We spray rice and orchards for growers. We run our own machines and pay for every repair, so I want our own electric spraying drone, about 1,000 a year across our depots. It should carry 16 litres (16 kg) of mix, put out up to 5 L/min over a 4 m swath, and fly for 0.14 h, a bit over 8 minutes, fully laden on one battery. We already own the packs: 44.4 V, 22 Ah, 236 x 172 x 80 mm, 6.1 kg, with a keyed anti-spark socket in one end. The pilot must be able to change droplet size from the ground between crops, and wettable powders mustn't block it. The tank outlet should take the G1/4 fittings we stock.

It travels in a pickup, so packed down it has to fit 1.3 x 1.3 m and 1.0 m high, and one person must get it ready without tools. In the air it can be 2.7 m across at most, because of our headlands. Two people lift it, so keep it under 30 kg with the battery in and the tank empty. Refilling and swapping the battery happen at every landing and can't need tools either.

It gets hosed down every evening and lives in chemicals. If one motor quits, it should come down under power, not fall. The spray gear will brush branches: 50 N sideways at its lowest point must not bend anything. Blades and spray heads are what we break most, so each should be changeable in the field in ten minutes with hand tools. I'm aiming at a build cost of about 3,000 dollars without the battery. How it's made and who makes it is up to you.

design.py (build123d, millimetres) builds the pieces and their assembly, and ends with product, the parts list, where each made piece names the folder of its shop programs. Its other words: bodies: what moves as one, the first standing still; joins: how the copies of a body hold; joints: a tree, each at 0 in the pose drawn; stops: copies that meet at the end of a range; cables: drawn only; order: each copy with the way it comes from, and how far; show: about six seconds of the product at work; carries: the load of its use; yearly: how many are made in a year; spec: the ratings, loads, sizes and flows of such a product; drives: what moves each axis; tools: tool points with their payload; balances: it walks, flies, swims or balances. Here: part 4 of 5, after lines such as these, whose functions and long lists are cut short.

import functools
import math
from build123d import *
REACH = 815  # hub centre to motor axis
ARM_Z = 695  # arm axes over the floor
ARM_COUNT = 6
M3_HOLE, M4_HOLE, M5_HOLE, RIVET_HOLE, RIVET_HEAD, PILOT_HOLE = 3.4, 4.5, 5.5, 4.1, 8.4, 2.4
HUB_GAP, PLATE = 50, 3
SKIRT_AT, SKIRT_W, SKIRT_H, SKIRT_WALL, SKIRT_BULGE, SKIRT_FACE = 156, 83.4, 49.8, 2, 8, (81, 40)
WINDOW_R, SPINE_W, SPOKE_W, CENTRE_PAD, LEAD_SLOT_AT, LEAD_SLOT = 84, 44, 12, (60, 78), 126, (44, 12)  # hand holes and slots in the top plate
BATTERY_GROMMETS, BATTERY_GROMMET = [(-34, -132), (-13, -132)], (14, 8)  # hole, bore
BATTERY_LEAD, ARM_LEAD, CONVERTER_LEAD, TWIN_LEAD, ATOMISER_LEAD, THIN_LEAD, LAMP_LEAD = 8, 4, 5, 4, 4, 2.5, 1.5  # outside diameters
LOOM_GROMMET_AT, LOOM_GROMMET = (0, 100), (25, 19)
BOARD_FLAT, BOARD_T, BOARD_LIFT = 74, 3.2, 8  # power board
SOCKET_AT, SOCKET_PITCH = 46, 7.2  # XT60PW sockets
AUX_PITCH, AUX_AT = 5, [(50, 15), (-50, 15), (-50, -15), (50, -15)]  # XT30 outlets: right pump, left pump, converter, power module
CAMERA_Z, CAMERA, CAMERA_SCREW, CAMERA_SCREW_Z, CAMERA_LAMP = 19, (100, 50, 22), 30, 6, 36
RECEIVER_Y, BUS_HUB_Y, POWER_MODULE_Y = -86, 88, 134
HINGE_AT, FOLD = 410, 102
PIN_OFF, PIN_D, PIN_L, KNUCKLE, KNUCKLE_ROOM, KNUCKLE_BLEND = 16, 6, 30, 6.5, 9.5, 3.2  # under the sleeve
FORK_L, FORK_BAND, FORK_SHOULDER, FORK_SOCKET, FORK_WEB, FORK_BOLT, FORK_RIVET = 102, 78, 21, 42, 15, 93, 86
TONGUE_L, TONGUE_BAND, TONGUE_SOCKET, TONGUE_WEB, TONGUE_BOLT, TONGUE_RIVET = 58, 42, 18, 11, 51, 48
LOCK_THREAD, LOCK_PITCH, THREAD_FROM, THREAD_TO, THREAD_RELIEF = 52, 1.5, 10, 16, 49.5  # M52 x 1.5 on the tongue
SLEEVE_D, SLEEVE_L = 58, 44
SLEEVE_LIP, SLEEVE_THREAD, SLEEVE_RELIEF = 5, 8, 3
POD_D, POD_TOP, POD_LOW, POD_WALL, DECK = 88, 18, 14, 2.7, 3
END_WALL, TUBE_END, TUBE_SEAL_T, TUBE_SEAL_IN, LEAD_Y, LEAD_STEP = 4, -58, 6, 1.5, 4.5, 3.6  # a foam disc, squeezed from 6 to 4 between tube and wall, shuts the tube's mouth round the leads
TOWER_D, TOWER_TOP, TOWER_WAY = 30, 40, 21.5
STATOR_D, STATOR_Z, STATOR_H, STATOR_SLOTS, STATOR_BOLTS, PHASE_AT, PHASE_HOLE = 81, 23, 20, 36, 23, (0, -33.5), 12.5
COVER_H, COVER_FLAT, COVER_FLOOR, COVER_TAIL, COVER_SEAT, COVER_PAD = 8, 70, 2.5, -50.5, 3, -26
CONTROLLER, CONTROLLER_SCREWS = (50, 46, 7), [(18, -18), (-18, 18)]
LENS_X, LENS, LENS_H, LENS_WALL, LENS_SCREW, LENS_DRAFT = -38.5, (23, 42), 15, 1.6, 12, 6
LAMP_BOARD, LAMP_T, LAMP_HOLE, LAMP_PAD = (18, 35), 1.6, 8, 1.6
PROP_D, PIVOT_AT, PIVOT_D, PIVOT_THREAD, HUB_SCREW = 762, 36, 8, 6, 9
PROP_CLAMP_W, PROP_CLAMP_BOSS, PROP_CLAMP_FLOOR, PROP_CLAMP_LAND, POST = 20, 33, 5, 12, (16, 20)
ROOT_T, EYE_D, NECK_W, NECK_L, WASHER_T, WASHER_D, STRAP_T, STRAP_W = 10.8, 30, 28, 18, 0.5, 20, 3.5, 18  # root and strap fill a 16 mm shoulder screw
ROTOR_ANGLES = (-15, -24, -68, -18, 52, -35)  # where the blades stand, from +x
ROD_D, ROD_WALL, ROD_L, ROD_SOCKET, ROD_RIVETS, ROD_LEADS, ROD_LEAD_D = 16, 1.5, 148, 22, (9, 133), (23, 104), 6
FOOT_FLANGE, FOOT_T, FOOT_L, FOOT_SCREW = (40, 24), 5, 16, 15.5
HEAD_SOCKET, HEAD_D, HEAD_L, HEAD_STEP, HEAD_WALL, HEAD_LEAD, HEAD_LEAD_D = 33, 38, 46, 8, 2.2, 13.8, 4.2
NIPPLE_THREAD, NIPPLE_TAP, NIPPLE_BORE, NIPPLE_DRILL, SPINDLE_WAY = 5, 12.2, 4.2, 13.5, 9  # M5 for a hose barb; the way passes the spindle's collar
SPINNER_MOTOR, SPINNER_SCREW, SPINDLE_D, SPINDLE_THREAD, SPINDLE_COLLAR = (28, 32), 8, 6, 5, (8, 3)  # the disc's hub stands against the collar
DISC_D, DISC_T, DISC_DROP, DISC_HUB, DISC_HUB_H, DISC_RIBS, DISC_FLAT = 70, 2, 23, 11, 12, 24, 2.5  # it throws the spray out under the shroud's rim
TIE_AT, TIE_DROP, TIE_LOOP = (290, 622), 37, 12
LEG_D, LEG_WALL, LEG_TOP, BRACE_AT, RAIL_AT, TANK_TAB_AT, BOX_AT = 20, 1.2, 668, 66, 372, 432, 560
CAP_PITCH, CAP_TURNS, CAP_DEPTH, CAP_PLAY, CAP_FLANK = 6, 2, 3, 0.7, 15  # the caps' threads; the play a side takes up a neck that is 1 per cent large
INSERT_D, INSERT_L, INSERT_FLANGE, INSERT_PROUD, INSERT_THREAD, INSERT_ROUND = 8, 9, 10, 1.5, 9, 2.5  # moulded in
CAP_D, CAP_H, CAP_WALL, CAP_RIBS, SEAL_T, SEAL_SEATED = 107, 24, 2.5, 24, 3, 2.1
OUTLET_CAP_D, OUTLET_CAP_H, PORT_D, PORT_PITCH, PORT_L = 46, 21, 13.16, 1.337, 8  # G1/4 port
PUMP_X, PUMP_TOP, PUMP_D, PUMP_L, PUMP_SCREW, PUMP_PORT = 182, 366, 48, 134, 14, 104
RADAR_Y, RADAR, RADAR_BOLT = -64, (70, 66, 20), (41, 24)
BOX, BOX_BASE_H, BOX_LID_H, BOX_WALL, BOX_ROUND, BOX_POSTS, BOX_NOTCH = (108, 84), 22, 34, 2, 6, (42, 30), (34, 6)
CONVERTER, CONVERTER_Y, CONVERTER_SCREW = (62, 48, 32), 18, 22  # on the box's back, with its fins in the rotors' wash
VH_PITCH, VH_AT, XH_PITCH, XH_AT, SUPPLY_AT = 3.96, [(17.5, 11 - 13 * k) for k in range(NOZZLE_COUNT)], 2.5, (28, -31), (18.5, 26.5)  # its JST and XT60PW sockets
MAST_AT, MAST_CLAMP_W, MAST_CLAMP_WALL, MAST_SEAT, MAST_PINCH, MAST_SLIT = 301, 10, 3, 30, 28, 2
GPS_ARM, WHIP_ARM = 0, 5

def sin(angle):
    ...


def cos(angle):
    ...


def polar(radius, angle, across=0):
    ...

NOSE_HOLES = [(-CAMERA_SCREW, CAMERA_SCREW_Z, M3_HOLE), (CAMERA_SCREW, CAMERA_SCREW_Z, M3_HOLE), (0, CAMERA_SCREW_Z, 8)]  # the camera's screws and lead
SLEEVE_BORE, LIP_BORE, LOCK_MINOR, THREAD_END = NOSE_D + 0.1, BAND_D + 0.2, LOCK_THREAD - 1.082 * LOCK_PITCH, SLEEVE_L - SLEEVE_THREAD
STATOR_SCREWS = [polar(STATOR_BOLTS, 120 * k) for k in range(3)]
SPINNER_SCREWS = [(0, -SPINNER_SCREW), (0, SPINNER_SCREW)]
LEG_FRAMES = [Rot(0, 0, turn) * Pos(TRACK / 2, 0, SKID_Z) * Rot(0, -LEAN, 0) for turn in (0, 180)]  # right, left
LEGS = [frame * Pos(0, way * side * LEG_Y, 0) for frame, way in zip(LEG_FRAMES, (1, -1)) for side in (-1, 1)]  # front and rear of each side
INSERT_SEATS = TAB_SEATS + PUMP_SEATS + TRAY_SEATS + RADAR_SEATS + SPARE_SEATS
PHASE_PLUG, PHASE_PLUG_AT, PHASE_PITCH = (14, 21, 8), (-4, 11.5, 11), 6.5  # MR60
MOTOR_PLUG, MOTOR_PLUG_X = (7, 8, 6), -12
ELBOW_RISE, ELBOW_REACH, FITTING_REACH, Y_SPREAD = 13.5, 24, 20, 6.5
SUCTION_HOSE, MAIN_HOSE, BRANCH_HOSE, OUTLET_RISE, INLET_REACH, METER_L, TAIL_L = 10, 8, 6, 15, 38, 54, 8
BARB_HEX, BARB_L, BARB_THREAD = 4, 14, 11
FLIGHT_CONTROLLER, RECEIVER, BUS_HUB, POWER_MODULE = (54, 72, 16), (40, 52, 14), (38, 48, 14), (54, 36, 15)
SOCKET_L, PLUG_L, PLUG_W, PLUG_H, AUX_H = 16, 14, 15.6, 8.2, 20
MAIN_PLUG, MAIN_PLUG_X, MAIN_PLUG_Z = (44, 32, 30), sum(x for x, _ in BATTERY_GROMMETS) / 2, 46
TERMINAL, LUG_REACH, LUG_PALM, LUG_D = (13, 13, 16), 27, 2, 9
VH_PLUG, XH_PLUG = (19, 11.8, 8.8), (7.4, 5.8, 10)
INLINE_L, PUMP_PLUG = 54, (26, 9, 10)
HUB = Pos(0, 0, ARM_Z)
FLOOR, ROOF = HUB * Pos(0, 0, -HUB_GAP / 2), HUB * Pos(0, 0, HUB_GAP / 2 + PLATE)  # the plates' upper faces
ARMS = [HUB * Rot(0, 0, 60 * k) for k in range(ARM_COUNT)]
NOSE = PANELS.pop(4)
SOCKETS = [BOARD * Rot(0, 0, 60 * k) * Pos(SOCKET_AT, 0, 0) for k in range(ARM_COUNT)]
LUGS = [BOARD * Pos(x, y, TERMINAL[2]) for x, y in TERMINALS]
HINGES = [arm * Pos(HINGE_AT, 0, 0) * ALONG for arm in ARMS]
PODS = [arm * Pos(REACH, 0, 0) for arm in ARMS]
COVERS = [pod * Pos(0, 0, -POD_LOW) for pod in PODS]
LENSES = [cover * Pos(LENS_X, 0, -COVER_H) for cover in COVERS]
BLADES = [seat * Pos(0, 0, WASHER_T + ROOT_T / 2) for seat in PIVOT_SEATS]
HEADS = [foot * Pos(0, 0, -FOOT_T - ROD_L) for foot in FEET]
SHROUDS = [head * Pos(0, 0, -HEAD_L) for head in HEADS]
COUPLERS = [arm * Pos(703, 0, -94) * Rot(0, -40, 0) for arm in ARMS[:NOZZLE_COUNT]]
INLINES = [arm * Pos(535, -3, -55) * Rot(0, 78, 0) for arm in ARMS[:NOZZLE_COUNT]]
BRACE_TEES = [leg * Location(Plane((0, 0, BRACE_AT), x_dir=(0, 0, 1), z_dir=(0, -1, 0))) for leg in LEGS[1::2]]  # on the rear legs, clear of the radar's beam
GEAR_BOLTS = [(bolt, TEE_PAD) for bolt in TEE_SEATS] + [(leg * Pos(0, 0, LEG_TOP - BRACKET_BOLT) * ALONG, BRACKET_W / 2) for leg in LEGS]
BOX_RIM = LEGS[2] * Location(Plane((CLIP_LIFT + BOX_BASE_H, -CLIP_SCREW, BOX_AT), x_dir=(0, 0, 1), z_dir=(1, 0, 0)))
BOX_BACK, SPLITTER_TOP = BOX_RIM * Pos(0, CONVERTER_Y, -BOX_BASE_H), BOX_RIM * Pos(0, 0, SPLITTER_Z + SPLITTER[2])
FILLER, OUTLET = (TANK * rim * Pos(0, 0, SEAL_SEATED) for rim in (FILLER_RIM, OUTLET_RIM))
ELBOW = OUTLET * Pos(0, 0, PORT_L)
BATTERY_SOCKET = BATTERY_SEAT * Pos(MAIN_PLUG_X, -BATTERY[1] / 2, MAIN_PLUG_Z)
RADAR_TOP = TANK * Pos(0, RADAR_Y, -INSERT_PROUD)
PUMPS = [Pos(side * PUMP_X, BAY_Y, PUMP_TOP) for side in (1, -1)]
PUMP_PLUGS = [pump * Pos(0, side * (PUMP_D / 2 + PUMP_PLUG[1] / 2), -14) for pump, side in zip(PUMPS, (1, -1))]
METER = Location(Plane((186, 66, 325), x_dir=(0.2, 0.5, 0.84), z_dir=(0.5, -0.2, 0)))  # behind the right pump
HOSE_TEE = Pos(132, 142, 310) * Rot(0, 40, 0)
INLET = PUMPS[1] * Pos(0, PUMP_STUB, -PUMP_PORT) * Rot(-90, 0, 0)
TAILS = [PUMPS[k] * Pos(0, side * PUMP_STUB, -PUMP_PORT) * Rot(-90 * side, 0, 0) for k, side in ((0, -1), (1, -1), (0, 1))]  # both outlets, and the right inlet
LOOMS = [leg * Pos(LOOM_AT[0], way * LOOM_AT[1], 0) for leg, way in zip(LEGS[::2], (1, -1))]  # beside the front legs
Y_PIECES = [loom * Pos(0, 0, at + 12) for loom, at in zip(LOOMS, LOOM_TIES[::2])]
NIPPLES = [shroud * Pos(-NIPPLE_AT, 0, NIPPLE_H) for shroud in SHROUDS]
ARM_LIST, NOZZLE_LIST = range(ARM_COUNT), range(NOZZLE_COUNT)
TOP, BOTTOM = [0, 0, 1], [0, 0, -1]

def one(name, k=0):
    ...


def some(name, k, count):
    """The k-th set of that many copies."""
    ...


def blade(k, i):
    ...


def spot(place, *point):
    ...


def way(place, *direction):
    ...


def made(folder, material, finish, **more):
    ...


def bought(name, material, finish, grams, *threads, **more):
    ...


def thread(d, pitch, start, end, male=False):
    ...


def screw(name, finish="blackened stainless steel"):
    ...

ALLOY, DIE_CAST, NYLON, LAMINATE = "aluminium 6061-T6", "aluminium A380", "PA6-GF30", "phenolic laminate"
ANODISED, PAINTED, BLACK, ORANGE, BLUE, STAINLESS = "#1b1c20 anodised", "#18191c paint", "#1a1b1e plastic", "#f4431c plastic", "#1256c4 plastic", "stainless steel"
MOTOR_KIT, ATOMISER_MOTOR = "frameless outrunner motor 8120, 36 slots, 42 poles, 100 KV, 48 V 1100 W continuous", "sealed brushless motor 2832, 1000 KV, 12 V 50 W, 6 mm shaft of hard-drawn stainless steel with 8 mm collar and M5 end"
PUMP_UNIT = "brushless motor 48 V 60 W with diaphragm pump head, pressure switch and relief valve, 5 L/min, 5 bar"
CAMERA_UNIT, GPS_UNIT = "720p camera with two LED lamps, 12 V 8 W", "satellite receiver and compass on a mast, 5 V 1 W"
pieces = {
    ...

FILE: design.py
    "Mast clamp": made("mast_clamp", ALLOY, ANODISED),
    "Arm stub": made("arm_stub", ALLOY, ANODISED),
    "Arm tube": made("arm_tube", ALLOY, ANODISED),
    "Hinge fork": made("hinge_fork", ALLOY, ANODISED),
    "Hinge tongue": made("hinge_tongue", ALLOY, ANODISED, threads=[thread(LOCK_THREAD, LOCK_PITCH, (0, 0, THREAD_FROM), (0, 0, THREAD_TO), True)]),
    "Lock sleeve": made("lock_sleeve", ALLOY, ANODISED, threads=[thread(LOCK_THREAD, LOCK_PITCH, (0, 0, SLEEVE_L), (0, 0, THREAD_END))]),
    "Pod base": made("pod_base", DIE_CAST, PAINTED),
    "Pod cap": made("pod_cap", DIE_CAST, PAINTED),
    "Pod cover": made("pod_cover", DIE_CAST, PAINTED),
    "Tube seal": made("tube_seal", "foam", "black rubber"),  # this and the cap's seal are closed-cell EPDM
    "Lamp lens": made("lamp_lens", "PC", "#19e08c plastic"),
    "Lamp board": made("lamp_board", "FR4", "white plastic"),
    "Motor bell": made("motor_bell", ALLOY, ANODISED),
    "Flux ring": made("flux_ring", "mild steel S235", PAINTED),
    "Motor shaft": made("motor_shaft", "stainless steel 420", STAINLESS),
    "Blade clamp": made("blade_clamp", ALLOY, ANODISED),
    "Blade strap": made("blade_strap", ALLOY, ANODISED),
    "Anticlockwise blade": made("anticlockwise_blade", NYLON, "#24232a plastic"),
    "Clockwise blade": made("clockwise_blade", NYLON, "#24232a plastic"),
    "Rod foot": made("rod_foot", NYLON, BLACK),
    "Drop rod": made("drop_rod", ALLOY, ANODISED),
    "Atomiser housing": made("atomiser_housing", NYLON, BLACK),
    "Atomiser shroud": made("atomiser_shroud", DIE_CAST, PAINTED),
    "Atomiser disc": made("atomiser_disc", "acetal (POM)", "#c9b3a5 plastic"),
    "Disc nut": made("disc_nut", ALLOY, "aluminium"),
    "Front leg": made("front_leg", ALLOY, ANODISED),
    "Rear leg": made("rear_leg", ALLOY, ANODISED),
    "Skid": made("skid", ALLOY, ANODISED),
    "Side rail": made("side_rail", ALLOY, ANODISED),
    "Cross brace": made("cross_brace", ALLOY, ANODISED),
    "Square tee": made("square_tee", NYLON, BLACK),
    "Right brace shell": made("right_brace_shell", NYLON, BLACK),
    "Left brace shell": made("left_brace_shell", NYLON, BLACK),
    "Skid sleeve": made("skid_sleeve", "foam", "#5c504b rubber"),
    "Leg bracket": made("leg_bracket", ALLOY, ANODISED),
    "Tank tab": made("tank_tab", "aluminium 6063-T6", ANODISED),
    "Tank": made("tank", "HDPE", "#f3efea plastic"),
    "Filler cap": made("filler_cap", "HDPE", "#1478dc plastic"),
    "Cap seal": made("cap_seal", "foam", "black rubber"),
    "Outlet cap": made("outlet_cap", "PP", "#e9e2d8 plastic"),
    "Pump bracket": made("pump_bracket", "aluminium 5052-H32", ANODISED),
    "Battery tray": made("battery_tray", "aluminium 5052-H32", ANODISED),
    "Tray pad": made("tray_pad", "rubber EPDM", "black rubber"),
    "Box base": made("box_base", "ASA", BLUE),
    "Box lid": made("box_lid", "ASA", BLUE),
    "Splitter board": made("splitter_board", "FR4", "green plastic"),

    "Stator": bought(MOTOR_KIT, "copper", "copper", 360, *[thread(4, 0.7, (x, y, POD_TOP), (x, y, POD_TOP + 9)) for x, y in STATOR_SCREWS]),
    "Magnet ring": bought(MOTOR_KIT, "neodymium", "nickel", 60),
    "Motor controller": bought("potted field-oriented motor controller, 12S 48 V 80 A with its current limit at 60 A, 5 V lamp output", "aluminium", "#1e4a32 plastic", 70,
                               *[thread(3, 0.5, (x, y, 0), (x, y, CONTROLLER[2] - 1)) for x, y in CONTROLLER_SCREWS]),
    "Phase plug": bought("keyed three-pole cable plug MR60, 60 A", "PA6", "#f0b421 plastic", 5),
    "Bearing outer ring": {"bought": "BEARING 6901"},
    "Bearing inner ring": {"bought": "BEARING 6901"},
    "Circlip": bought("shaft circlip DIN 471 12 x 1, groove 11.5 x 1.1, stainless", "stainless spring steel 301", STAINLESS, 0.5),
    "Shim": bought("shim ring 12 x 18 x 0.5, steel, DIN 988", "steel", "steel", 0.55),
    "Pivot screw": bought("shoulder screw 8 x 16, M6, ISO 7379, 12.9, black zinc flake", "alloy steel 12.9", "blackened zinc steel", 13.5, thread(PIVOT_THREAD, 1, (0, 0, 0), (0, 0, -11), True)),
    "Blade washer": bought("ptfe washer 8.2 x 20 x 0.5", "PTFE", "white plastic", 0.3),
    "Wave spring": bought("three-wave spring washer 8.2 x 16 x 0.2, 1.2 high when free, 110 N/mm", "stainless spring steel 301", STAINLESS, 0.24, flexible=True),
    "Canopy washer": {"bought": "NYLON M3", "finish": BLACK},
    "Hinge pin": bought("hardened dowel pin 6 m6 x 30, stainless steel C1, ISO 8734", "stainless steel 420", STAINLESS, 6.6),
    "Disc spring": bought("disc spring DIN 2093 A, 12.5 x 6.2 x 0.7, 660 N, stainless", "stainless spring steel 301", STAINLESS, 0.51, flexible=True),
    "Friction washer": bought("friction washer 6.2 x 12.5 x 0.8, phosphor bronze", "phosphor bronze", "bronze", 0.65),
    "Stub pin": bought("slotted spring pin ISO 8752 4 x 8, stainless", "stainless spring steel 301", STAINLESS, 0.48, flexible=True),
    "Lock ring": {"bought": "ORING 46x2"},
    "Atomiser motor": bought(ATOMISER_MOTOR, "aluminium", "aluminium", 58, *[thread(3, 0.5, (x, y, 0), (x, y, 6)) for x, y in SPINNER_SCREWS]),
    "Atomiser spindle": bought(ATOMISER_MOTOR, "stainless steel", STAINLESS, 12, thread(SPINDLE_THREAD, 0.8, (0, 0, -DISC_DROP), (0, 0, -DISC_DROP - 6), True)),
    "Motor plug": bought("keyed three-pole crimp plug, 10 A", "PA6", BLACK, 1),
    "Atomiser controller": bought("inline brushless speed controller 12 V 10 A with pulse input, in shrink sleeve, with sealed plugs", "plastic", "black rubber", 18),
    "Pump": bought(PUMP_UNIT, "PA6", BLACK, 330, *[thread(4, 0.7, (0, side * PUMP_SCREW, 0), (0, side * PUMP_SCREW, -9)) for side in (-1, 1)]),
    "Pump shaft": bought(PUMP_UNIT, "stainless steel", STAINLESS, 70),
    "Pump plug": bought("sealed inline plug XT30 with signal pins, 15 A", "PA6", "#f0b421 plastic", 6),
    "Strainer": bought("beaded strainer washer 34 mm, EPDM with stainless gauze", "rubber", "black rubber", 4),
    "Outlet elbow": bought("push-in elbow G1/4 for 10 mm hose, 10 bar", "PBT", BLACK, 20, thread(PORT_D, PORT_PITCH, (0, 0, 0), (0, 0, -7), True)),
    "Flow meter": bought("turbine flow meter for 10 mm hose, 0.5 to 12 L/min, 5 V", "acetal", BLACK, 26),
    "Hose tee": bought("push-in reducing tee, 10 mm to two 8 mm hoses, 10 bar", "PBT", BLACK, 13),
    "Inlet elbow": bought("plug-in stem elbow for 8 mm hose, 10 bar", "PBT", BLACK, 9),
    "Hose tail": bought("plug-in stem fitting for 8 mm hose, 10 bar", "PBT", BLACK, 3),
    "Y piece": bought("push-in Y fitting, 8 mm to two 6 mm hoses, 10 bar", "PBT", BLACK, 10),
    "Hose coupler": bought("push-in anti-drip check valve for 6 mm hose, opens at 0.5 bar, 10 bar", "PBT", BLACK, 6),
    "Hose barb": bought("bulkhead hose barb M5 x 11 for 4 mm hose, nickel-plated brass", "brass", "nickel", 4, thread(NIPPLE_THREAD, 0.8, (0, 0, -0.8), (0, 0, -BARB_THREAD), True)),
    "Breather": bought("snap-in cross-slit vent valve, EPDM, opens both ways at 0.015 bar, for a 4.6 mm hole in a 2.5 mm wall", "rubber EPDM", "black rubber", 0.15),
    "Leg tie": bought("two-loop cable tie, 4.8 wide, black nylon, 220 N", "PA6", BLACK, 1.6, flexible=True),
    "Lead tie": bought("cable tie, 3.6 wide, black nylon, 180 N", "PA6", BLACK, 0.3, flexible=True),
    "Cable tie": bought("two-loop cable tie, 4.8 wide, black nylon, 220 N", "PA6", BLACK, 1.6, flexible=True),
    "Battery": bought("hard-cased lithium polymer battery pack 12S 44.4 V 22 Ah 25C with keyed socket, slow 300 A fuse, protection board and thermistor", "plastic", "#3b3d44 plastic", 6100),
    "Battery strap": bought("hook-and-loop strap 25 x 600", "fabric", "black fabric", 16, flexible=True),
    "Main plug": bought("keyed and latched two-pole anti-spark battery plug, 300 A, 500 A for a minute", "PA6", BLACK, 95),
    "Power terminal": bought("board terminal M8, 25 pins, tinned brass, 350 A", "brass", "tin", 18, thread(8, 1.25, (0, 0, TERMINAL[2]), (0, 0, TERMINAL[2] - 13))),
    "Cable lug": bought("tinned copper tube lug for 25 mm2 and M8, crimped", "copper", "tin", 6.6),
    "Arm socket": bought("board socket XT60PW-F, 60 A", "PA6", "#f0b421 plastic", 5),
    "Arm plug": bought("cable plug XT60H-M, 60 A", "PA6", "#f0b421 plastic", 5),
    "Aux plug": bought("board socket XT30UPB with its plug, 15 A", "PA6", "#f0b421 plastic", 2),
    "Power module": bought("power module, 48 V in, 5 V 3 A and 12 V 2 A out", "aluminium", ANODISED, 42),
    "Flight controller": bought("agricultural flight controller with inertial sensors and barometer, 5 V 3 W", "aluminium", ANODISED, 90),
    "Receiver": bought("2.4 GHz control and video receiver, 12 V 4 W", "aluminium", "#4a4f66 paint", 45),
    "Bus hub": bought("CAN and signal hub, 12 V 1 W", "ABS", BLACK, 30),
    "Converter": bought("potted step-down converter in a finned aluminium case, IP67, 48 V in, 12 V 20 A out, 40 A for 10 s", "aluminium", ANODISED, 190,
                        *[thread(4, 0.7, (side * CONVERTER_SCREW, 0, 0), (side * CONVERTER_SCREW, 0, -8)) for side in (-1, 1)]),
    "Supply plug": bought("board socket XT60PW-F with its plug, 60 A", "PA6", "#f0b421 plastic", 10),  # brings the converter's 12 V to the splitter board
    "Atomiser plug": bought("three-pole board socket JST VH with its plug, 10 A", "PA6", "white plastic", 2),
    "Signal plug": bought("two-pole board socket JST XH with its plug, 3 A", "PA6", "white plastic", 0.5),
    "Radar": bought("24 GHz terrain radar, 12 V 2 W", "PC", BLACK, 95),
    "Camera": bought(CAMERA_UNIT, "ABS", BLACK, 58, *[thread(3, 0.5, (x, y - CAMERA_Z, 0), (x, y - CAMERA_Z, 8)) for x, y, _ in NOSE_HOLES[:2]]),
    "Camera lamp": bought(CAMERA_UNIT, "acrylic", "#e8ece6 plastic", 2),
    "Camera lens": bought(CAMERA_UNIT, "glass", "#141a33 plastic", 1),
    "GPS mast": bought(GPS_UNIT, "aluminium", ANODISED, 12, thread(5, 0.8, (0, 0, 0), (0, 0, -8), True)),
    "GPS puck": bought(GPS_UNIT, "ASA", "#f4ece8 plastic", 42),
    "Whip aerial": bought("2.4 GHz whip aerial with M5 stud", "plastic", BLACK, 16, thread(5, 0.8, (0, 0, 0), (0, 0, -8), True)),
    "Insert": bought("blind knurled brass insert M5 with flange, for moulding in", "brass", "brass", 3.2, thread(5, 0.8, (0, 0, INSERT_PROUD), (0, 0, INSERT_PROUD - INSERT_THREAD))),
    "Pillar": bought("hexagon standoff M3 x 35, female-female, aluminium", "aluminium", "aluminium", 2.2, thread(3, 0.5, (0, 0, 0), (0, 0, 8)), thread(3, 0.5, (0, 0, 35), (0, 0, 27))),
    "Board post": bought("brass board spacer M3 x 8, tapped through", "brass", "brass", 1.4, thread(3, 0.5, (0, 0, 0), (0, 0, 4)), thread(3, 0.5, (0, 0, 8), (0, 0, 4))),
    "Battery grommet": bought("rubber grommet for a 14 mm hole, 14 x 8, 3 mm panel", "rubber", "black rubber", 1.3, flexible=True),
    "Loom grommet": bought("rubber grommet for a 25 mm hole, 25 x 19, 3 mm panel", "rubber", "black rubber", 2.6, flexible=True),
    "Rod grommet": bought("rubber grommet for a 6 mm hole, 6 x 4, 1.5 mm panel", "rubber", "black rubber", 0.23, flexible=True),
    "Skid cap": bought("rubber end cap for 20 mm tube", "rubber", "black rubber", 11),
    "Box clip": bought("rubber-coated steel P-clip for 20 mm tube, long tab, M5", "zinc steel", "black rubber", 9.8),
    **{name: bought("blind rivet 4 x 8, dome, aluminium, grip 3 to 5", "aluminium AlMg3.5", "aluminium", 0.7, set=True) for name in ("Stub rivet", "Arm rivet")},
    "Rod rivet": bought("blind rivet 4 x 8, dome, black aluminium, grip 3 to 5", "aluminium AlMg3.5", ANODISED, 0.7, set=True),
    # Screws in tapped metal take medium threadlocker; the root screws are drawn up to 1.2 N m. Bolts across tubes work as pins, and their lock nuts are only nipped up
    **{name: screw(size) for name, size in {
        "Root screw": "ISO4762 M4x30", "Panel screw": "ISO7380 M3x10", "Panel nut": "ISO10511 M3", "Bottom screw": "ISO7380 M4x10", "Top screw": "ISO7380 M4x10",
        "Pillar screw": "ISO7380 M3x8", "Canopy screw": "ISO7380 M3x8", "Post screw": "ISO7380 M3x6", "Board screw": "ISO7380 M3x6", "Controller screw": "ISO7380 M3x12",
        "Camera screw": "ISO7380 M3x8", "Pinch screw": "ISO4762 M3x16", "Arm bolt": "ISO4762 M4x50", "Arm nut": "ISO10511 M4", "Cover screw": "ISO4762 M3x10", "Lens screw": "TAPPING 2.9x13",
        "Stator screw": "ISO4762 M4x10", "Clamp screw": "ISO4762 M4x12", "Foot screw": "ISO4762 M3x12", "Foot washer": "ISO7089 M3", "Tab screw": "ISO4762 M4x16", "Bracket screw": "ISO4762 M4x10",
        "Box screw": "TAPPING 2.9x9.5", "Clip screw": "ISO7380 M5x12", "Clip nut": "ISO7040 M5", "Converter screw": "ISO7380 M4x8", "Splitter screw": "TAPPING 2.9x9.5"}.items()},
    **{name: screw(size, STAINLESS) for name, size in {
        "Pod screw": "ISO4762 M4x20", "Atomiser screw": "ISO7380 M3x6", "Gear bolt": "ISO7380 M4x35", "Gear nut": "ISO10511 M4", "Tank bolt": "ISO7380 M5x12",
        "Pump bracket screw": "ISO7380 M5x10", "Pump screw": "ISO4762 M4x10", "Radar screw": "ISO7380 M5x10", "Tray screw": "ISO7380 M5x10",
        "Pod bolt": "ISO4762 M4x55", "Pod nut": "ISO10511 M4", "Shroud screw": "TAPPING 2.2x9.5", "Lug screw": "ISO7380 M8x12"}.items()},
}

bodies, joins, joints, stops, drives = {"frame": ["Bottom plate-1"]}, [], [], [], []
POST_CORNER = (PIVOT_AT - POST[1], PROP_CLAMP_W / 2)
BLADE_FOLD = round(90 + math.degrees(math.acos(NECK_W / 2 / math.hypot(*POST_CORNER)) - math.atan2(POST_CORNER[1], POST_CORNER[0])), 1)
LOCK_TURNS, SLEEVE_TRAVEL = 5, round(FORK_RIVET - RIVET_HEAD / 2 - FORK_SHOULDER - SLEEVE_LIP, 1)
SPIN = [1, -1] * 3


def across_arm(k):
    """The turn that sets rotor k's clamp square to its arm, with blade a on the fold's side."""
    return (60 * k + 90 - ROTOR_ANGLES[k] + 180) % 360 - 180


def stowed(k):
    return {f"rotor {k + 1}": across_arm(k), f"blade {k + 1}a": 90, f"blade {k + 1}b": -90}


for k in ARM_LIST:
    arm, rotor, sleeve_body, following = f"arm {k + 1}", f"rotor {k + 1}", f"sleeve {k + 1}", (k + 1) % ARM_COUNT
    bodies[arm] = [one(name, k) for name in ("Hinge tongue", "Arm tube", "Tube seal", "Pod base", "Pod cap", "Pod bolt", "Pod nut", "Pod cover", "Motor controller", "Phase plug", "Lamp lens",
                                             "Lamp board", "Stator")]
    bodies[arm] += [one("Arm bolt", 2 * k + 1), one("Arm nut", 2 * k + 1), *some("Arm rivet", k, 2), *some("Pod screw", k, 4), *some("Cover screw", k, 4), *some("Lens screw", k, 2),
                    *some("Controller screw", k, 2), *some("Stator screw", k, 3), *some("Bearing outer ring", k, 2)]
    bodies[sleeve_body] = [one("Lock sleeve", k)]
    bodies[rotor] = [one(name, k) for name in ("Motor bell", "Flux ring", "Magnet ring", "Motor shaft", "Shim", "Circlip", "Blade clamp", "Blade strap")]
    bodies[rotor] += [*some("Bearing inner ring", k, 2), *some("Clamp screw", k, 4), *some("Pivot screw", k, 2), *some("Blade washer", k, 4), *some("Wave spring", k, 2)]
    # The sleeve locks the straight arm; the disc spring holds a folded one by friction, against about 4 N at the pod
    # The sleeve is captive on the fork, where it turns and slides freely; five turns free it from the tongue's thread, and it is drawn back to the rivets' heads
    joints += [
        {"name": f"fold {k + 1}", "type": "hinge", "on": "frame", "moves": arm, "at": spot(HINGES[k], PIN_OFF, 0, 0), "axis": TOP, "range": [0, FOLD],
         "after": {f"lock {k + 1}.slide": SLEEVE_TRAVEL, **stowed(k), f"rotor {following + 1}": across_arm(following)}, "holds_by": [one("Disc spring", k), one("Hinge tongue", k)]},
        {"name": f"lock {k + 1}", "type": "turn-slide", "on": "frame", "moves": sleeve_body, "at": spot(HINGES[k], 0, 0, 0), "axis": way(HINGES[k], 0, 0, -1), "range": {"slide": [0, SLEEVE_TRAVEL]},
         "holds_by": [one("Lock ring", k), one("Lock sleeve", k)]},
        {"name": rotor, "type": "hinge", "on": arm, "moves": rotor, "at": spot(PODS[k], 0, 0, TOWER_TOP), "axis": TOP}]
    stops += [{"joint": f"fold {k + 1}", "at": at, "between": [one("Hinge tongue", k), one("Hinge fork", k)]} for at in (0, FOLD)]
    stops += [{"joint": f"lock {k + 1}.slide", "at": at, "between": [one("Lock sleeve", k), stop]} for at, stop in ((0, one("Hinge fork", k)), (SLEEVE_TRAVEL, one("Stub rivet", 2 * k)))]
    drives.append({"joint": rotor, "by": [one("Stator", k), one("Magnet ring", k)], "rated": 3.3, "peak": 5.7, "speed": 24000})  # 0.095 N m/A, and 60 A at most
    for i, letter in enumerate("ab"):
        name = f"blade {k + 1}{letter}"
        bodies[name] = [blade(k, i)]
        joints.append({"name": name, "type": "hinge", "on": rotor, "moves": name, "at": spot(BLADES[2 * k + i], 0, 0, 0), "axis": TOP, "range": [-BLADE_FOLD, BLADE_FOLD],
                       "holds_by": [one("Blade washer", 4 * k + 2 * i + 1), blade(k, i)]})
        stops += [{"joint": name, "at": at, "between": [blade(k, i), one("Blade clamp", k)]} for at in (-BLADE_FOLD, BLADE_FOLD)]
    joins += [[one("Hinge pin", k), one("Hinge fork", k), "press"], [one("Pod cap", k), one("Arm tube", k), "clamp"], [one("Pod base", k), one("Arm tube", k), "clamp"],
              [one("Motor shaft", k), one("Motor bell", k), "press"], [one("Flux ring", k), one("Motor bell", k), "glue"],
              [one("Magnet ring", k), one("Flux ring", k), "glue"], [one("Circlip", k), one("Motor shaft", k), "snap"],
              [one("Arm stub", k), one("Hinge fork", k), "glue"], [one("Arm tube", k), one("Hinge tongue", k), "glue"], [one("Arm socket", k), "Power board-1", "solder"]]
    joins += [[one("Stub pin", k), one("Lower clamp", 2 * k), "press"]]
    joins += [[one("Arm plug", k), one("Arm socket", k), "press"], [one("Phase plug", k), one("Motor controller", k), "press"]]  # plugs that their sprung contacts hold
    joins += [[name, one("Arm stub", k), "clamp"] for name in some("Lower clamp", k, 2) + some("Upper clamp", k, 2)]
    joins += [[name, one("Pod base", k), "press"] for name in some("Bearing outer ring", k, 2)] + [[name, one("Motor shaft", k), "press"] for name in some("Bearing inner ring", k, 2)]

for k in NOZZLE_LIST:
    arm, name = f"arm {k + 1}", f"disc {k + 1}"
    bodies[arm] += [one(piece, k) for piece in ("Rod foot", "Drop rod", "Atomiser housing", "Atomiser shroud", "Hose barb", "Atomiser motor", "Motor plug", "Atomiser controller", "Hose coupler")]
    bodies[arm] += [*some("Foot screw", k, 2), *some("Foot washer", k, 2), *some("Rod rivet", k, 2), *some("Rod grommet", k, 2), *some("Atomiser screw", k, 2), *some("Shroud screw", k, 3),
                    one("Cable tie", 2 * k + 1)]
    bodies[name] = [one(piece, k) for piece in ("Atomiser spindle", "Atomiser disc", "Disc nut")]
    joints.append({"name": name, "type": "hinge", "on": arm, "moves": name, "at": spot(SHROUDS[k], 0, 0, 0), "axis": TOP})
    drives.append({"joint": name, "by": [one("Atomiser motor", k), one("Atomiser spindle", k)], "rated": 0.04, "peak": 0.09, "speed": 66000})
    joins += [[one("Motor plug", k), one("Atomiser motor", k), "press"], [one("Atomiser plug", k), "Splitter board-1", "solder"]]
    joins += [[one("Cable tie", 2 * k), one("Arm stub", k), "tie"], [one("Cable tie", 2 * k + 1), one("Arm tube", k), "tie"]]
    joins += [[name, one("Drop rod", k), "snap"] for name in some("Rod grommet", k, 2)]

for k in range(2):
    name = f"pump {k + 1}"
    bodies[name] = [one("Pump shaft", k)]
    joints.append({"name": name, "type": "hinge", "on": "frame", "moves": name, "at": spot(PUMPS[k], 0, 0, -40), "axis": TOP})
    drives.append({"joint": name, "by": [one("Pump", k), one("Pump shaft", k)], "rated": 0.16, "peak": 0.3, "speed": 18000})
    joins += [[name, one("Skid", k), "press"] for name in some("Skid sleeve", k, 2) + some("Skid cap", k, 2)]  # stretched over the tube
    for i, leg in enumerate((one("Front leg", k), one("Rear leg", k))):
        joins += [[one("Tank tab", 2 * k + i), leg, "clamp"], [one("Leg tie", 2 * k + i), leg, "tie"]]
    joins += [[one("Mast clamp", k), one("Arm stub", (GPS_ARM, WHIP_ARM)[k]), "clamp"], [one("Box clip", k), "Front leg-2", "clamp"], [one("Battery grommet", k), "Bottom plate-1", "snap"],
              [one("Battery strap", k), "Battery-1", "tie"], [one("Leg tie", 2 * k), one("Y piece", k), "tie"]]

bodies["filler cap"] = ["Filler cap-1", "Cap seal-1", "Breather-1"]
# The cap leaves its thread after three turns and is lifted for the rest of its way
joints.append({"name": "filler", "type": "screw", "on": "frame", "moves": "filler cap", "at": spot(FILLER, 0, 0, 0), "axis": TOP, "pitch": CAP_PITCH, "range": [0, 360 * CAP_H / CAP_PITCH],
               "comes_out": True, "holds_by": ["Cap seal-1", "Tank-1"]})
joins += [["Cap seal-1", "Filler cap-1", "press"], ["Breather-1", "Filler cap-1", "snap"], ["Loom grommet-1", "Bottom plate-1", "snap"]]
joins += [[name, "Tank-1", "press"] for name in some("Insert", 0, len(INSERT_SEATS))]  # bolted into the mould, where the melt closes round their knurls
joins += [[one("Lead tie", k), one("Battery grommet", k), "rests"] for k in range(2)]  # each is tied on its lead
joins += [[name, "Power board-1", "solder"] for name in some("Aux plug", 0, 4) + some("Power terminal", 0, 2)]
joins += [[one(name), "Splitter board-1", "solder"] for name in ("Supply plug", "Signal plug")]
# The modules are stuck on with double-sided foam tape, and gasket and pads are self-adhesive
joins += [[one(name), "Top plate-1", "glue"] for name in ("Flight controller", "Receiver", "Bus hub", "Canopy gasket")]
joins += [["Power module-1", "Bottom plate-1", "glue"]] + [[name, "Battery tray-1", "glue"] for name in some("Tray pad", 0, 2)]
# Plugs and stems are pushed in and pulled out by hand; latches and collets hold them
joins += [["Main plug-1", "Battery-1", "snap"]] + [[one("Hose tail", k), one("Pump", k % 2), "press"] for k in range(len(TAILS))]
joins += [["Inlet elbow-1", "Pump-2", "press"]]


# ---------------------------------------------------------------- Cables and hoses

RED, DARK, CLEAR = "red rubber", "black rubber", "clear"
PAST_BOLT = 6.5  # the arm's leads pass beside its bolts, on the pin's side
WAVES_FROM, WAVE_PITCH, WAVE_SWING = 152, 30, 22
SHELF, BELOW, LOOP = HUB_GAP / 2 + PLATE + 7.5, -55, 21.5  # from the arms' plane: sockets on the top plate, runs under the hub, bends inside it
OVER_LUGS = 17  # the aerial's lead crosses the hub above the battery's leads and their bare lugs
AUX_TOP, NOTCH_Z, BEHIND_BOX, CONVERTER_LEADS_Z = BOARD_LIFT + BOARD_T + AUX_H - HUB_GAP / 2, -BOX_NOTCH[1] / 2, -34, -BOX_BASE_H - 10


def via(body, place, *corners):
    return [(body, (place * Pos(*corner)).position) for corner in corners]


def fixed(place, *corners):
    return via("frame", place, *corners)


def cable(d, finish, *runs):
    """A cable along straight runs, with each corner rounded as widely as its legs allow."""
    corners = [corner for run in runs for corner in run]
    legs = [b - a for (_, a), (_, b) in zip(corners, corners[1:])]
    rooms = [leg.length / (1 if k in (0, len(legs) - 1) else 2) for k, leg in enumerate(legs)]
    stations = [(*corners[0], legs[0].normalized())]
    for k, (body, at) in enumerate(corners[1:-1]):
        before, after = legs[k].normalized(), legs[k + 1].normalized()
        reach = min(rooms[k], rooms[k + 1]) if before.dot(after) < 0.99999 else 0
        stations += [(body, at - before * reach, before), (body, at + after * reach, after)]
    stations.append((*corners[-1], legs[-1].normalized()))
    kept = [station for station, following in zip(stations, stations[1:]) if (following[1] - station[1]).length > 0.01] + stations[-1:]
    return {"d": d, "finish": finish, "through": [[body, [round(v, 2) for v in at], [round(v, 4) for v in heading]] for body, at, heading in kept]}


def along_arm(k, height):
    """Through the stub, where it lies in waves that the fold draws out, the hinge's bore and the tube to the motor controller."""
    waves = [(WAVES_FROM + WAVE_PITCH * (i + 1), WAVE_SWING * (-1) ** i, height) for i in range(4)]
    return (fixed(ARMS[k], (WAVES_FROM, 0, height), *waves, (WAVES_FROM + 5 * WAVE_PITCH - 4, PAST_BOLT, height), (HINGE_AT - 75, PAST_BOLT, height), (HINGE_AT - FORK_SOCKET, PAST_BOLT, height))
            + via(f"arm {k + 1}", ARMS[k], (HINGE_AT + TONGUE_SOCKET, PAST_BOLT, height), (HINGE_AT + 120, PAST_BOLT, height), (REACH - 130, LEAD_Y, height), (REACH - CONTROLLER[0] / 2, LEAD_Y, height)))


def through_loom(x, y, top):
    """Down through the loom's grommet, that far from its centre."""
    return fixed(HUB * Pos(*LOOM_GROMMET_AT), (x, y, top), (x, y, -HUB_GAP / 2), (x, y, BELOW))


def from_outlet(k, x, y):
    return fixed(HUB * Pos(*AUX_AT[k]), (0, 0, AUX_TOP), (0, 0, LOOP)) + through_loom(x, y, LOOP)


def from_bus_hub(socket, x, y):
    return fixed(HUB * Pos(6 * socket, 0), (0, BUS_HUB_Y + BUS_HUB[1] / 2 - 3, SHELF), (0, LEAD_SLOT_AT, SHELF), (0, LEAD_SLOT_AT, 14)) + through_loom(x, y, 0)


def from_controller(side):
    """From the flight controller's rear, past the bus hub and down the slot."""
    return fixed(HUB, (side * 12, FLIGHT_CONTROLLER[1] / 2 - 3, SHELF), (side * 12, 48, SHELF), (side * 26, 60, SHELF), (side * 26, 106, SHELF),
                 (side * 17, LEAD_SLOT_AT, SHELF), (side * 17, LEAD_SLOT_AT, 12))


def down_leg(side, y):
    """From under the hub down the front of a rear leg."""
    return fixed(Pos(), (side * 70, y + 30, ARM_Z + BELOW), (side * 143, y, 615), (side * 196, y, 430))


def up_to_box(y):
    """From under the hub down beside the converter."""
    return fixed(BOX_RIM, (80, y, BEHIND_BOX), (-110, y, BEHIND_BOX))


def spare_length(y, out, length):
    """Doubled along the front left leg."""
    return fixed(BOX_RIM, (-160, y + 3, -8), (-length, y - 2, out - 4), (-length, -24, out), (-200, -14, out))


def spare_loop(y, notch, out):
    return fixed(BOX_RIM, (-165, y, -30), (-180, y - 6, out - 10), (-122, notch, out))


def through_notch(y, outside=-85):
    return fixed(BOX_RIM, (outside, y, NOTCH_Z), (-44, y, NOTCH_Z))


def into_plug(at, length):
    """From inside the notch to a plug that lies on the splitter board."""
    x, y = at
    return fixed(BOX_RIM, (x - length - 12, y, NOTCH_Z), (x - length, y, NOTCH_Z))


def under_arm(k, y):
    return fixed(ARMS[k], (TIE_AT[0] - 50, y, -TIE_DROP), (TIE_AT[0], y, -TIE_DROP), (TIE_AT[0] + 40, y, -TIE_DROP))


# Supply: the battery's 44.4 V comes through its own slow 300 A fuse, the keyed anti-spark plug, which is the main switch, and two 25 mm2 leads to the power board:
#   125 A in a laden hover, 190 A in a climb, and for seconds 375 A, when all six controllers are at their limit. Plug, leads and board bear that for longer than the fuse.
#   44.4 V, 20 A each and 60 A at most: XT60 plugs and 12 AWG pairs to the six motor controllers. Each drives its stator by a plug and three phase leads, long enough
#   to let the cover hang, and its lamp with 5 V, and has a signal lead from the flight controller.
#   44.4 V, 2 x 1.5 A, fused: XT30 plugs and twin leads to the pumps, whose drivers are built in; their speed signals come from the bus hub.
#   44.4 V, 5 A and 11 A while the discs run up, fused: to the converter, which gives 12 V to the splitter board. That joins it, through four fuses, with the bus hub's
#   speed signal; a three-core lead takes both to each atomiser controller, and another its phases to the motor.
#   44.4 V, 1 A, fused: to the power module, which gives 5 V, 3 A and 12 V, 2 A to the flight controller. That feeds the satellite receiver, the radio receiver with its camera and aerial,
#   and the bus hub with the radar and the flow meter.
# There are no brakes or encoders, and no stop button: the pilot disarms by radio
PLUG_TOP = BATTERY_SOCKET * Pos(-MAIN_PLUG_X, -20, MAIN_PLUG[2] / 2)
LEAD_BOW = 19  # slack in the battery's leads, for drawing the plug out
cables = [cable(BATTERY_LEAD, colour, fixed(PLUG_TOP, (x, 0, 0), (x, 0, 12), (x, -LEAD_BOW, 27), (x, -LEAD_BOW, 59)), fixed(FLOOR, (x, y, -20), (x, y, place.position.Z + LUG_D / 2 - FLOOR.position.Z)),
                fixed(place, (0, -LUG_REACH - 8, LUG_D / 2), (0, -LUG_REACH, LUG_D / 2)))
          for colour, (x, y), place in zip((RED, DARK), BATTERY_GROMMETS, LUGS)]

for k in ARM_LIST:
    arm, right, rear = f"arm {k + 1}", math.copysign(1, cos(60 * k)), round(sin(60 * k))
    for colour, side in ((RED, 1), (DARK, -1)):
        cables.append(cable(ARM_LEAD, colour, fixed(SOCKETS[k] * Pos(SOCKET_L + PLUG_L, side * SOCKET_PITCH / 2, PLUG_H / 2), (0, 0, 0), (34, 0, 0)), along_arm(k, LEAD_STEP * side)))
        cables.append(cable(LAMP_LEAD, colour, via(arm, PODS[k], (-CONTROLLER[0] / 2, 6 * side, -9), (LENS_X, LAMP_PAD * side, -9)), via(arm, LENSES[k], (0, LAMP_PAD * side, 0))))
    cables.append(cable(THIN_LEAD, "white rubber", fixed(HUB, (right * (FLIGHT_CONTROLLER[0] / 2 - 3), 10 * rear, SHELF), (right * 40, 10 * rear, SHELF), (right * 40, 10 * rear, 14)),
                        fixed(ARMS[k], (76, PAST_BOLT, 5)), along_arm(k, 0)))
    for i, z in enumerate((7, 3, -1)):
        y, hole = PHASE_PLUG_AT[1] + (1 - i) * PHASE_PITCH, Pos(PHASE_AT) * Pos(polar(2.3, 30 + 120 * i))
        cables.append(cable(ARM_LEAD, DARK, via(arm, COVERS[k], (PHASE_PLUG_AT[0] + PHASE_PLUG[0], y, PHASE_PLUG_AT[2]), (29, y, PHASE_PLUG_AT[2])), via(arm, PODS[k], (28, -20, z)),
                            via(arm, PODS[k] * hole, (0, 0, z), (0, 0, STATOR_Z - 3))))

cables += [
    cable(THIN_LEAD, RED, fixed(HUB * Pos(*AUX_AT[3]), (0, 0, AUX_TOP), (0, 0, 17)), fixed(HUB, (12, 40, 17)), fixed(FLOOR, (12, 92, 7.5), (12, POWER_MODULE_Y - POWER_MODULE[1] / 2 + 3, 7.5))),
    cable(THIN_LEAD, DARK, from_controller(-1), fixed(FLOOR * Pos(0, POWER_MODULE_Y, 7.5), (-38, -2, 22), (-38, 0, 0), (3 - POWER_MODULE[0] / 2, 0, 0))),
    cable(THIN_LEAD, DARK, fixed(HUB, (0, FLIGHT_CONTROLLER[1] / 2 - 3, SHELF), (0, BUS_HUB_Y - BUS_HUB[1] / 2 + 3, SHELF))),
    *[cable(THIN_LEAD, colour, fixed(HUB, (x, 3 - FLIGHT_CONTROLLER[1] / 2, SHELF), (x, RECEIVER_Y + RECEIVER[1] / 2 - 3, SHELF))) for x, colour in ((-6, RED), (0, DARK))]]
RECEIVER_FRONT = RECEIVER_Y - RECEIVER[1] / 2 + 3
cables += [
    cable(THIN_LEAD, DARK, fixed(HUB, (0, RECEIVER_FRONT, SHELF), (0, -LEAD_SLOT_AT, SHELF), (0, -LEAD_SLOT_AT, CAMERA_SCREW_Z)), fixed(NOSE, (0, CAMERA_SCREW_Z, SKIRT_BULGE))),
    cable(THIN_LEAD, DARK, fixed(HUB, (12, RECEIVER_FRONT, SHELF), (12, -LEAD_SLOT_AT, SHELF), (12, -LEAD_SLOT_AT, OVER_LUGS), (12, 0, OVER_LUGS)), through_loom(-1.5, 3, LOOP), fixed(HUB, (50, -40, BELOW)),
          fixed(ARMS[WHIP_ARM], (200, -12, -45), (262, -28, -18), (272, -26, 36), (MAST_AT - 4, -3, 36))),
    cable(THIN_LEAD, DARK, from_controller(1), through_loom(2.5, 7, 0), fixed(ARMS[GPS_ARM], (90, 40, BELOW), (195, 16, -72), (262, 28, -18), (272, 26, 35), (MAST_AT - 3, 3, 35))),
    cable(THIN_LEAD, DARK, from_bus_hub(2, 7, 1), down_leg(1, 47), fixed(Pos(), (185, 36, 322), (90, -20, 266)), fixed(RADAR_TOP, (RADAR[0] / 2 - 1.5, 14, -15))),
    cable(THIN_LEAD, DARK, from_bus_hub(1, 5.5, 4.5), down_leg(1, 44.5), fixed(Pos(), (200, 48, 350)), fixed(METER, (0, 0, 28), (0, 0, 10))),
    cable(CONVERTER_LEAD, DARK, from_outlet(2, 0, -2), fixed(HUB, (-90, 30, BELOW)), up_to_box(66), spare_length(28, -6, 345),
          fixed(BOX_RIM, (-110, 32, CONVERTER_LEADS_Z), (-CONVERTER[0] / 2, 32, CONVERTER_LEADS_Z))),
    *[cable(ARM_LEAD, colour, fixed(BOX_RIM, (-CONVERTER[0] / 2, y, CONVERTER_LEADS_Z), (-80, y, CONVERTER_LEADS_Z)), through_notch(y, -80),
            into_plug((SUPPLY_AT[0], SUPPLY_AT[1] + side * SOCKET_PITCH / 2), SOCKET_L + PLUG_L)) for colour, side, y in ((RED, -1, 7.8), (DARK, 1, 12.2))],
    cable(THIN_LEAD, DARK, from_bus_hub(-2, -2.5, 7), fixed(HUB, (-90, 36, BELOW)), up_to_box(71), spare_loop(38, 3.8, 24), through_notch(3.8),
          fixed(BOX_RIM, (-20, 0, 16)), fixed(SPLITTER_TOP * Pos(XH_AT), (0, 0, 23), (0, 0, XH_PLUG[2])))]

for k, side in enumerate((1, -1)):
    plug = PUMP_PLUGS[k] * Rot(0, 0, 180 * k)
    cables += [
        cable(TWIN_LEAD, DARK, from_outlet(k, side * 4.5, -4.5), down_leg(side, 54.2), fixed(plug, (14, side * 8, 46), (29.5, 0, -2), (PUMP_PLUG[0] / 2, 0, -2))),
        cable(THIN_LEAD, DARK, from_bus_hub(-k, *((2.5, 3), (-5.5, 4.5))[k]), down_leg(side, 50.5), fixed(plug, (16, side * 2, 44), (25, 0, 2.5), (PUMP_PLUG[0] / 2, 0, 2.5))),
        cable(3, DARK, fixed(plug, (-PUMP_PLUG[0] / 2, 0, 0), (-23, 0, 0), (-21, -8, -64))),
        cable(MAIN_HOSE, CLEAR, fixed(TAILS[k], (0, 0, 4), (0, 0, 52)), fixed(LOOMS[k], (0, 0, 380)), fixed(Y_PIECES[k], (0, 0, -30), (0, 0, -4)))]

# Liquid: sump, strainer, elbow, flow meter and tee in 10 x 8 hose, two pumps and two Y pieces in 8 x 6 hose, then four anti-drip valves and atomisers in 6 x 4 hose.
# The flight controller holds the flow to 5 L/min, which either pump can give alone; a disc then takes 0.03 N m at 11,000 rpm
cables += [
    cable(SUCTION_HOSE, DARK, fixed(ELBOW * Pos(0, 0, OUTLET_RISE), (8, 0, 0), (ELBOW_REACH, 0, 0), (45, 0, 0), (98, 0, 3)), fixed(METER, (-60, 0, 0), (-12, 0, 0))),
    cable(SUCTION_HOSE, DARK, fixed(METER, (12, 0, 0), (60, 0, 0)), fixed(HOSE_TEE, (0, 0, 70), (0, 0, 6))),
    cable(MAIN_HOSE, CLEAR, fixed(HOSE_TEE, (6, 0, 0), (18, 0, 0), (70, 0, 0)), fixed(TAILS[2], (0, 0, 44), (0, 0, 4))),
    cable(MAIN_HOSE, CLEAR, fixed(HOSE_TEE, (-6, 0, 0), (-18, 0, 0), (-42, 0, 0)), fixed(Pos(), (-40, 134, 316)),
          fixed(INLET * Pos(0, 0, ELBOW_RISE), (INLET_REACH + 32, 0, 0), (INLET_REACH + 4, 0, 0), (20, 0, 0)))]

ROD_AXIS = Pos(REACH, 0, -POD_LOW - COVER_H - FOOT_T)  # the rod's top, on its arm
IN_ROD = ROD_D / 2 - ROD_WALL - ATOMISER_LEAD / 2 - 0.2  # the lead lies along the rod's far wall
LEAD_ROUTES = [[(-60, 0, 648), (150, -3, 652)], [(-60, 20, 646), (70, 125, 650)], [(-84, 30, 646), (-72, 125, 650)], [(-170, 2, 652)]]
for k in NOZZLE_LIST:
    arm, side, branch = f"arm {k + 1}", (1, 1, -1, -1)[k], (1, -1, -1, 1)[k] * Y_SPREAD
    notch = -0.2 - 4.4 * k
    spare = spare_loop(26 + 5 * k, notch, 42 - 8 * k) + through_notch(notch) if k < 2 else spare_length(2 * k + 18, 9 * k - 33, 440 - 25 * k) + through_notch(notch, -110)
    cables.append(cable(ATOMISER_LEAD, DARK, (up_to_box(47 + 4.5 * k) + spare + into_plug(VH_AT[k], VH_PLUG[0] - 2))[::-1], fixed(Pos(), *LEAD_ROUTES[k]), under_arm(k, -3.5),
                        via(arm, INLINES[k], (0, 0, -115), (0, 0, -INLINE_L / 2), (0, 0, -5))))
    cables.append(cable(ATOMISER_LEAD, DARK, via(arm, INLINES[k], (0, 0, 5), (0, 0, INLINE_L / 2), (0, 0, 70)), via(arm, ARMS[k], (TIE_AT[1], -3.5, -TIE_DROP), (REACH - 110, -2, -42)),
                        via(arm, ARMS[k] * ROD_AXIS, (-34, 0, -ROD_LEADS[0]), *[(IN_ROD, 0, -down) for down in (ROD_LEADS[0], ROD_LEADS[0] + 24, ROD_LEADS[1] - 24, ROD_LEADS[1])]),
                        via(arm, HEADS[k], (IN_ROD - 26, 0, ROD_L - ROD_LEADS[1]), (IN_ROD - 26, 0, 18), (-HEAD_LEAD, 0, 7), (-HEAD_LEAD, 0, SPINNER_MOTOR[1] + MOTOR_PLUG[2] - HEAD_L))))
    to_arm = [(side * 200, -30, 652)] if branch > 0 else [(side * 172, 60, 650), (side * 112, 175, 655)]
    cables.append(cable(BRANCH_HOSE, CLEAR, fixed(Y_PIECES[k // 2], (branch, 0, 6), (branch, 0, 30)), fixed(LOOMS[k // 2], (branch, 0, 640)),
                        fixed(Pos(), (side * (178 + branch / 2), -100, 648), *to_arm), under_arm(k, 2.5),
                        via(arm, ARMS[k], (425, 10, -78), (560, 13, -42), (TIE_AT[1] - 22, 2.5, -TIE_DROP), (TIE_AT[1] + 33, 2.5, -TIE_DROP)),
                        via(arm, COUPLERS[k], (0, 0, 30), (0, 0, 22), (0, 0, 3))))
    cables.append(cable(BRANCH_HOSE, DARK, via(arm, COUPLERS[k], (0, 0, -3), (0, 0, -20), (0, 0, -60)), via(arm, NIPPLES[k], (0, 0, BARB_HEX + BARB_L + 22), (0, 0, BARB_HEX + BARB_L), (0, 0, BARB_HEX + 1))))

# ---------------------------------------------------------------- Order of assembly


def put(names, direction=None, travel=30, **more):
    names = [names] if isinstance(names, str) else list(names)
    return {"put": names, **({"from": direction, "travel": travel} if direction else {}), **more}


def group(name, steps, direction=None, travel=30, **more):
    """Built aside, and then put in as one."""
    return [{"group": name, "steps": steps}, put("@" + name, direction, travel, **more)]


def bolted(*numbers):
    steps = []
    for k in numbers:
        steps += [put(one("Gear bolt", k), way(GEAR_BOLTS[k][0], 0, 0, 1), 40), put(one("Gear nut", k), way(GEAR_BOLTS[k][0], 0, 0, -1), 12)]
    return steps


def gear_side(side):
    legs, up = (2 * side, 2 * side + 1), way(LEG_FRAMES[side], 0, 0, 1)
    ends = [0, -1, 0], [0, 1, 0]
    ladder = [put(one("Side rail", side))]
    for k, end, leg in zip(legs, ends, ("Front leg", "Rear leg")):
        ladder += [put(one("Square tee", 4 + k), end), *bolted(9 + 2 * k), put(one(leg, side), up, RAIL_AT + 20), *bolted(8 + 2 * k), put(one("Tank tab", k), up, 260)]
    if side:
        ladder += [put("Box clip-1", up, 170), put("Box clip-2", up, 100)]
    ladder += [put(some("Leg bracket", side, 2), up, 40), *bolted(20 + legs[0], 20 + legs[1])]
    steps = [put(one("Skid", side))]
    for k, end in zip(legs, ends):
        steps += [put(one("Square tee", k), end, 200), *bolted(2 * k), put(one("Skid sleeve", k), end, 160), put(one("Skid cap", k), end)]
    return steps + group(f"legs {side + 1}", ladder, up, 40) + bolted(*[2 * k + 1 for k in legs])


def braced(side):
    near, far = way(BRACE_TEES[side], 0, 0, 1), way(BRACE_TEES[side], 0, 0, -1)
    brace = [] if side else [put("Cross brace-1", near)]
    return [put(one("Left brace shell", side), far), *brace, put(one("Right brace shell", side), near), *bolted(16 + 2 * side, 17 + 2 * side)]


def arm_steps(k):
    out, inward, beside = way(ARMS[k], 1, 0, 0), way(ARMS[k], -1, 0, 0), (way(ARMS[k], 0, 1, 0), way(ARMS[k], 0, -1, 0))
    steps = [put(one("Hinge fork", k)), put(one("Lock ring", k), out, 40), put(one("Hinge tongue", k), out), put([one("Friction washer", k), one("Disc spring", k)], beside[0], 20),
             put(one("Hinge pin", k), TOP, 45), put(one("Lock sleeve", k), inward, 130)]
    for i, (name, rivet, direction) in enumerate((("Arm stub", "Stub rivet", inward), ("Arm tube", "Arm rivet", out))):
        steps += [put(one(name, k), direction, 70), put(one("Arm bolt", 2 * k + i), TOP, 55), put(one("Arm nut", 2 * k + i), BOTTOM, 12)]
        steps += [put(name, side, 12) for name, side in zip(some(rivet, k, 2), beside)]
    if k in (GPS_ARM, WHIP_ARM):
        i = (GPS_ARM, WHIP_ARM).index(k)
        steps += [put(one("Mast clamp", i), inward, 230), put(one("Pinch screw", i), beside[0], 20)]
    steps += [*group(f"pod {k + 1}", pod_steps(k), out, 50), put(one("Pod cap", k), TOP), put(one("Pod bolt", k), TOP, 60), put(some("Pod screw", k, 4), TOP), put(one("Pod nut", k), BOTTOM, 12)]
    return steps + [put(one("Arm boot", k), inward, 100)]


def pod_steps(k):
    lower, upper = ([one("Bearing outer ring", 2 * k + i), one("Bearing inner ring", 2 * k + i)] for i in range(2))
    rotor = [put(one("Motor bell", k)), put(one("Motor shaft", k), TOP, 45), put(one("Flux ring", k), BOTTOM, 40), put(one("Magnet ring", k), BOTTOM, 40)]
    cover = [put(one("Pod cover", k)), put(one("Lamp board", k), BOTTOM, 10), put(one("Lamp lens", k), BOTTOM, 10), put(some("Lens screw", k, 2), TOP, 20), put(one("Motor controller", k), TOP, 15),
             put(some("Controller screw", k, 2), BOTTOM, 15), put(one("Phase plug", k), way(ARMS[k], 1, 0, 0), 8)]
    # A tube through the empty lower seat backs the upper bearing's inner ring as the shaft goes in; the lower bearing is then pressed by both rings at once, with the shaft's head on the anvil
    return [put(one("Pod base", k)), put(upper, TOP, 12), put(one("Stator", k), TOP), put(some("Stator screw", k, 3), BOTTOM, 50), *group(f"bell {k + 1}", rotor, TOP, 40), put(lower, BOTTOM, 45),
            put(one("Shim", k), BOTTOM, 40), put(one("Circlip", k), BOTTOM, 40), *group(f"cover {k + 1}", cover, BOTTOM, 35), put(some("Cover screw", k, 4), BOTTOM, 20),
            put(one("Tube seal", k), way(ARMS[k], -1, 0, 0), 45)]


def atomiser_steps(k):
    out, inward = way(ARMS[k], 1, 0, 0), way(ARMS[k], -1, 0, 0)
    return [put(one("Atomiser shroud", k)), put(one("Hose barb", k), TOP, 10), put([one("Atomiser motor", k), one("Atomiser spindle", k)], TOP, 45), put(some("Atomiser screw", k, 2), BOTTOM),
            put(one("Motor plug", k), TOP, 8), put(one("Atomiser housing", k), TOP, 45), put(some("Shroud screw", k, 3), BOTTOM), put(one("Atomiser disc", k), BOTTOM), put(one("Disc nut", k), BOTTOM, 12),
            put(one("Drop rod", k), TOP, 40), put(one("Rod rivet", 2 * k + 1), out, 12), put(some("Rod grommet", k, 2), inward, 8)]


def propeller_steps(k):
    washers = some("Blade washer", k, 4)
    return [put(one("Blade clamp", k), TOP, 12), put(some("Clamp screw", k, 4), TOP), put(washers[::2], TOP, 12), put([blade(k, 0), blade(k, 1)], TOP), put(washers[1::2], TOP, 12),
            put(some("Wave spring", k, 2), TOP, 12), put(one("Blade strap", k), TOP, 12), put(some("Pivot screw", k, 2), TOP)]


OUTBOARD, INBOARD = way(BOX_RIM, 0, 0, 1), way(BOX_RIM, 0, 0, -1)
order = [{"group": "right gear", "steps": gear_side(0)}, put("@right gear"), *braced(0), *group("left gear", gear_side(1), [0, 1, 0], 40), *braced(1)]
order += group("floor", [
    put("Bottom plate-1"), put(some("Lower clamp", 0, 12), TOP, 10), put(some("Stub pin", 0, 6), TOP, 10), put(some("Bottom screw", 0, 24), BOTTOM, 15),
    put(some("Battery grommet", 0, 2) + ["Loom grommet-1"], TOP, 10), put(some("Board post", 0, 4), TOP, 10), put(some("Post screw", 0, 4), BOTTOM, 12),
    *group("board", [put("Power board-1"), put(some("Arm socket", 0, 6) + some("Aux plug", 0, 4) + some("Power terminal", 0, 2), TOP, 10)], TOP, 10),
    put(some("Cable lug", 0, 2), TOP, 10), put(some("Lug screw", 0, 2), TOP, 15),
    put(some("Board screw", 0, 4), TOP, 12), put("Power module-1", TOP, 10), put(some("Lead tie", 0, 2), in_place="tied")], TOP, 20)
order += [put(some("Bracket screw", 0, 12), TOP, 40)]
for k in ARM_LIST:  # each arm comes with its pod, and with the pod's leads drawn through it
    order += [*group(f"arm {k + 1}", arm_steps(k), TOP, 60), put(one("Arm plug", k), way(ARMS[k], 1, 0, 0), 8)]
order += [put(some("Upper clamp", 0, 12), TOP), put(some("Root screw", 0, 24), TOP, 40), put(some("Skirt panel", 0, 5), TOP, 60)]
order += group("nose", [put("Nose panel-1"), put(["Camera-1", "Camera lens-1", *some("Camera lamp", 0, 2)], [0, -1, 0], 10), put(some("Camera screw", 0, 2), [0, 1, 0], 15)], TOP, 60)
order += [put(some("Panel screw", 0, 24), BOTTOM, 15), put(some("Panel nut", 0, 24), TOP, 10)]
order += group("roof", [put("Top plate-1"), put(some("Pillar", 0, 4), TOP, 10), put(some("Pillar screw", 0, 4), BOTTOM, 12)], TOP)
order += [put(some("Top screw", 0, 24), TOP, 15), put(["Flight controller-1", "Receiver-1", "Bus hub-1", "Canopy gasket-1"], TOP)]
order += group("box", [put("Box base-1"), put("Converter-1", INBOARD, 10), put(some("Converter screw", 0, 2), OUTBOARD)], OUTBOARD, 60)
order += [put(some("Clip screw", 0, 2), INBOARD), put(some("Clip nut", 0, 2), OUTBOARD)]
order += group("splitter", [put("Splitter board-1"), put(some("Atomiser plug", 0, 4) + ["Supply plug-1", "Signal plug-1"], OUTBOARD, 10)], OUTBOARD)
order += [put(some("Splitter screw", 0, 2), OUTBOARD), put("Box lid-1", OUTBOARD), put(some("Box screw", 0, 4), OUTBOARD, 50)]
order += group("tank", [
    put("Tank-1"), *[put(one("Insert", k), way(seat, 0, 0, 1), 12) for k, seat in enumerate(INSERT_SEATS)],  # it leaves the mould with its inserts
    put("Strainer-1", BOTTOM), put("Outlet cap-1", BOTTOM, 44, lead=CAP_PITCH, at=spot(OUTLET, 0, 0, 0)), put("Outlet elbow-1", BOTTOM, 12),
    put("Radar-1", BOTTOM, 10), put(some("Radar screw", 0, 4), BOTTOM),
    put("Battery tray-1", TOP, 10), put(some("Tray screw", 0, 4), TOP, 15), put(some("Tray pad", 0, 2), TOP, 10)], [0, -1, 0], 300)
order += group("lid", [put("Filler cap-1"), put("Cap seal-1", BOTTOM), put("Breather-1", BOTTOM)], TOP, CAP_H, lead=CAP_PITCH, at=spot(FILLER, 0, 0, 0))
order += [put(one("Tank bolt", k), way(LEGS[k], 1, 0, 0), 45) for k in range(4)] + [put(some("Tab screw", 0, 4), [0, -1, 0], 20)]
for k, side in enumerate((1, -1)):
    order += group(f"pump unit {k + 1}", [put([one("Pump", k), one("Pump shaft", k)]), put(one("Pump bracket", k), TOP, 10), put(some("Pump screw", k, 2), TOP, 45)], BOTTOM, 150)
    order += [put(some("Pump bracket screw", k, 2), [side, 0, 0], 100)]
for k in NOZZLE_LIST:
    order += [put(one("Rod foot", k), BOTTOM, 10), put(some("Foot washer", k, 2), BOTTOM), put(some("Foot screw", k, 2), BOTTOM), *group(f"atomiser {k + 1}", atomiser_steps(k), BOTTOM),
              put(one("Rod rivet", 2 * k), way(ARMS[k], 1, 0, 0), 12)]
    order += [put(one("Atomiser controller", k), BOTTOM), put(one("Hose coupler", k), BOTTOM)]
order += [put("Flow meter-1", [0, 1, 0], 120), put("Hose tee-1", BOTTOM, 60), put("Inlet elbow-1", [0, 1, 0])]
order += [put(one("Hose tail", k), way(place, 0, 0, 1), 12) for k, place in enumerate(TAILS)]
order += [put("Pump plug-1", [0, 1, 0], 5), put("Pump plug-2", [0, -1, 0], 5)]
order += [put(one("Y piece", k), [1 - 2 * k, -1, 0]) for k in range(2)]
order += [put(some("Cable tie", 0, 8) + some("Leg tie", 0, 4), in_place="tied"), put(["GPS mast-1", "GPS puck-1"], TOP, 15), put("Whip aerial-1", TOP, 15)]
order += [put("Canopy-1", TOP, 60), put(some("Canopy washer", 0, 4), TOP, 15), put(some("Canopy screw", 0, 4), TOP, 15)]
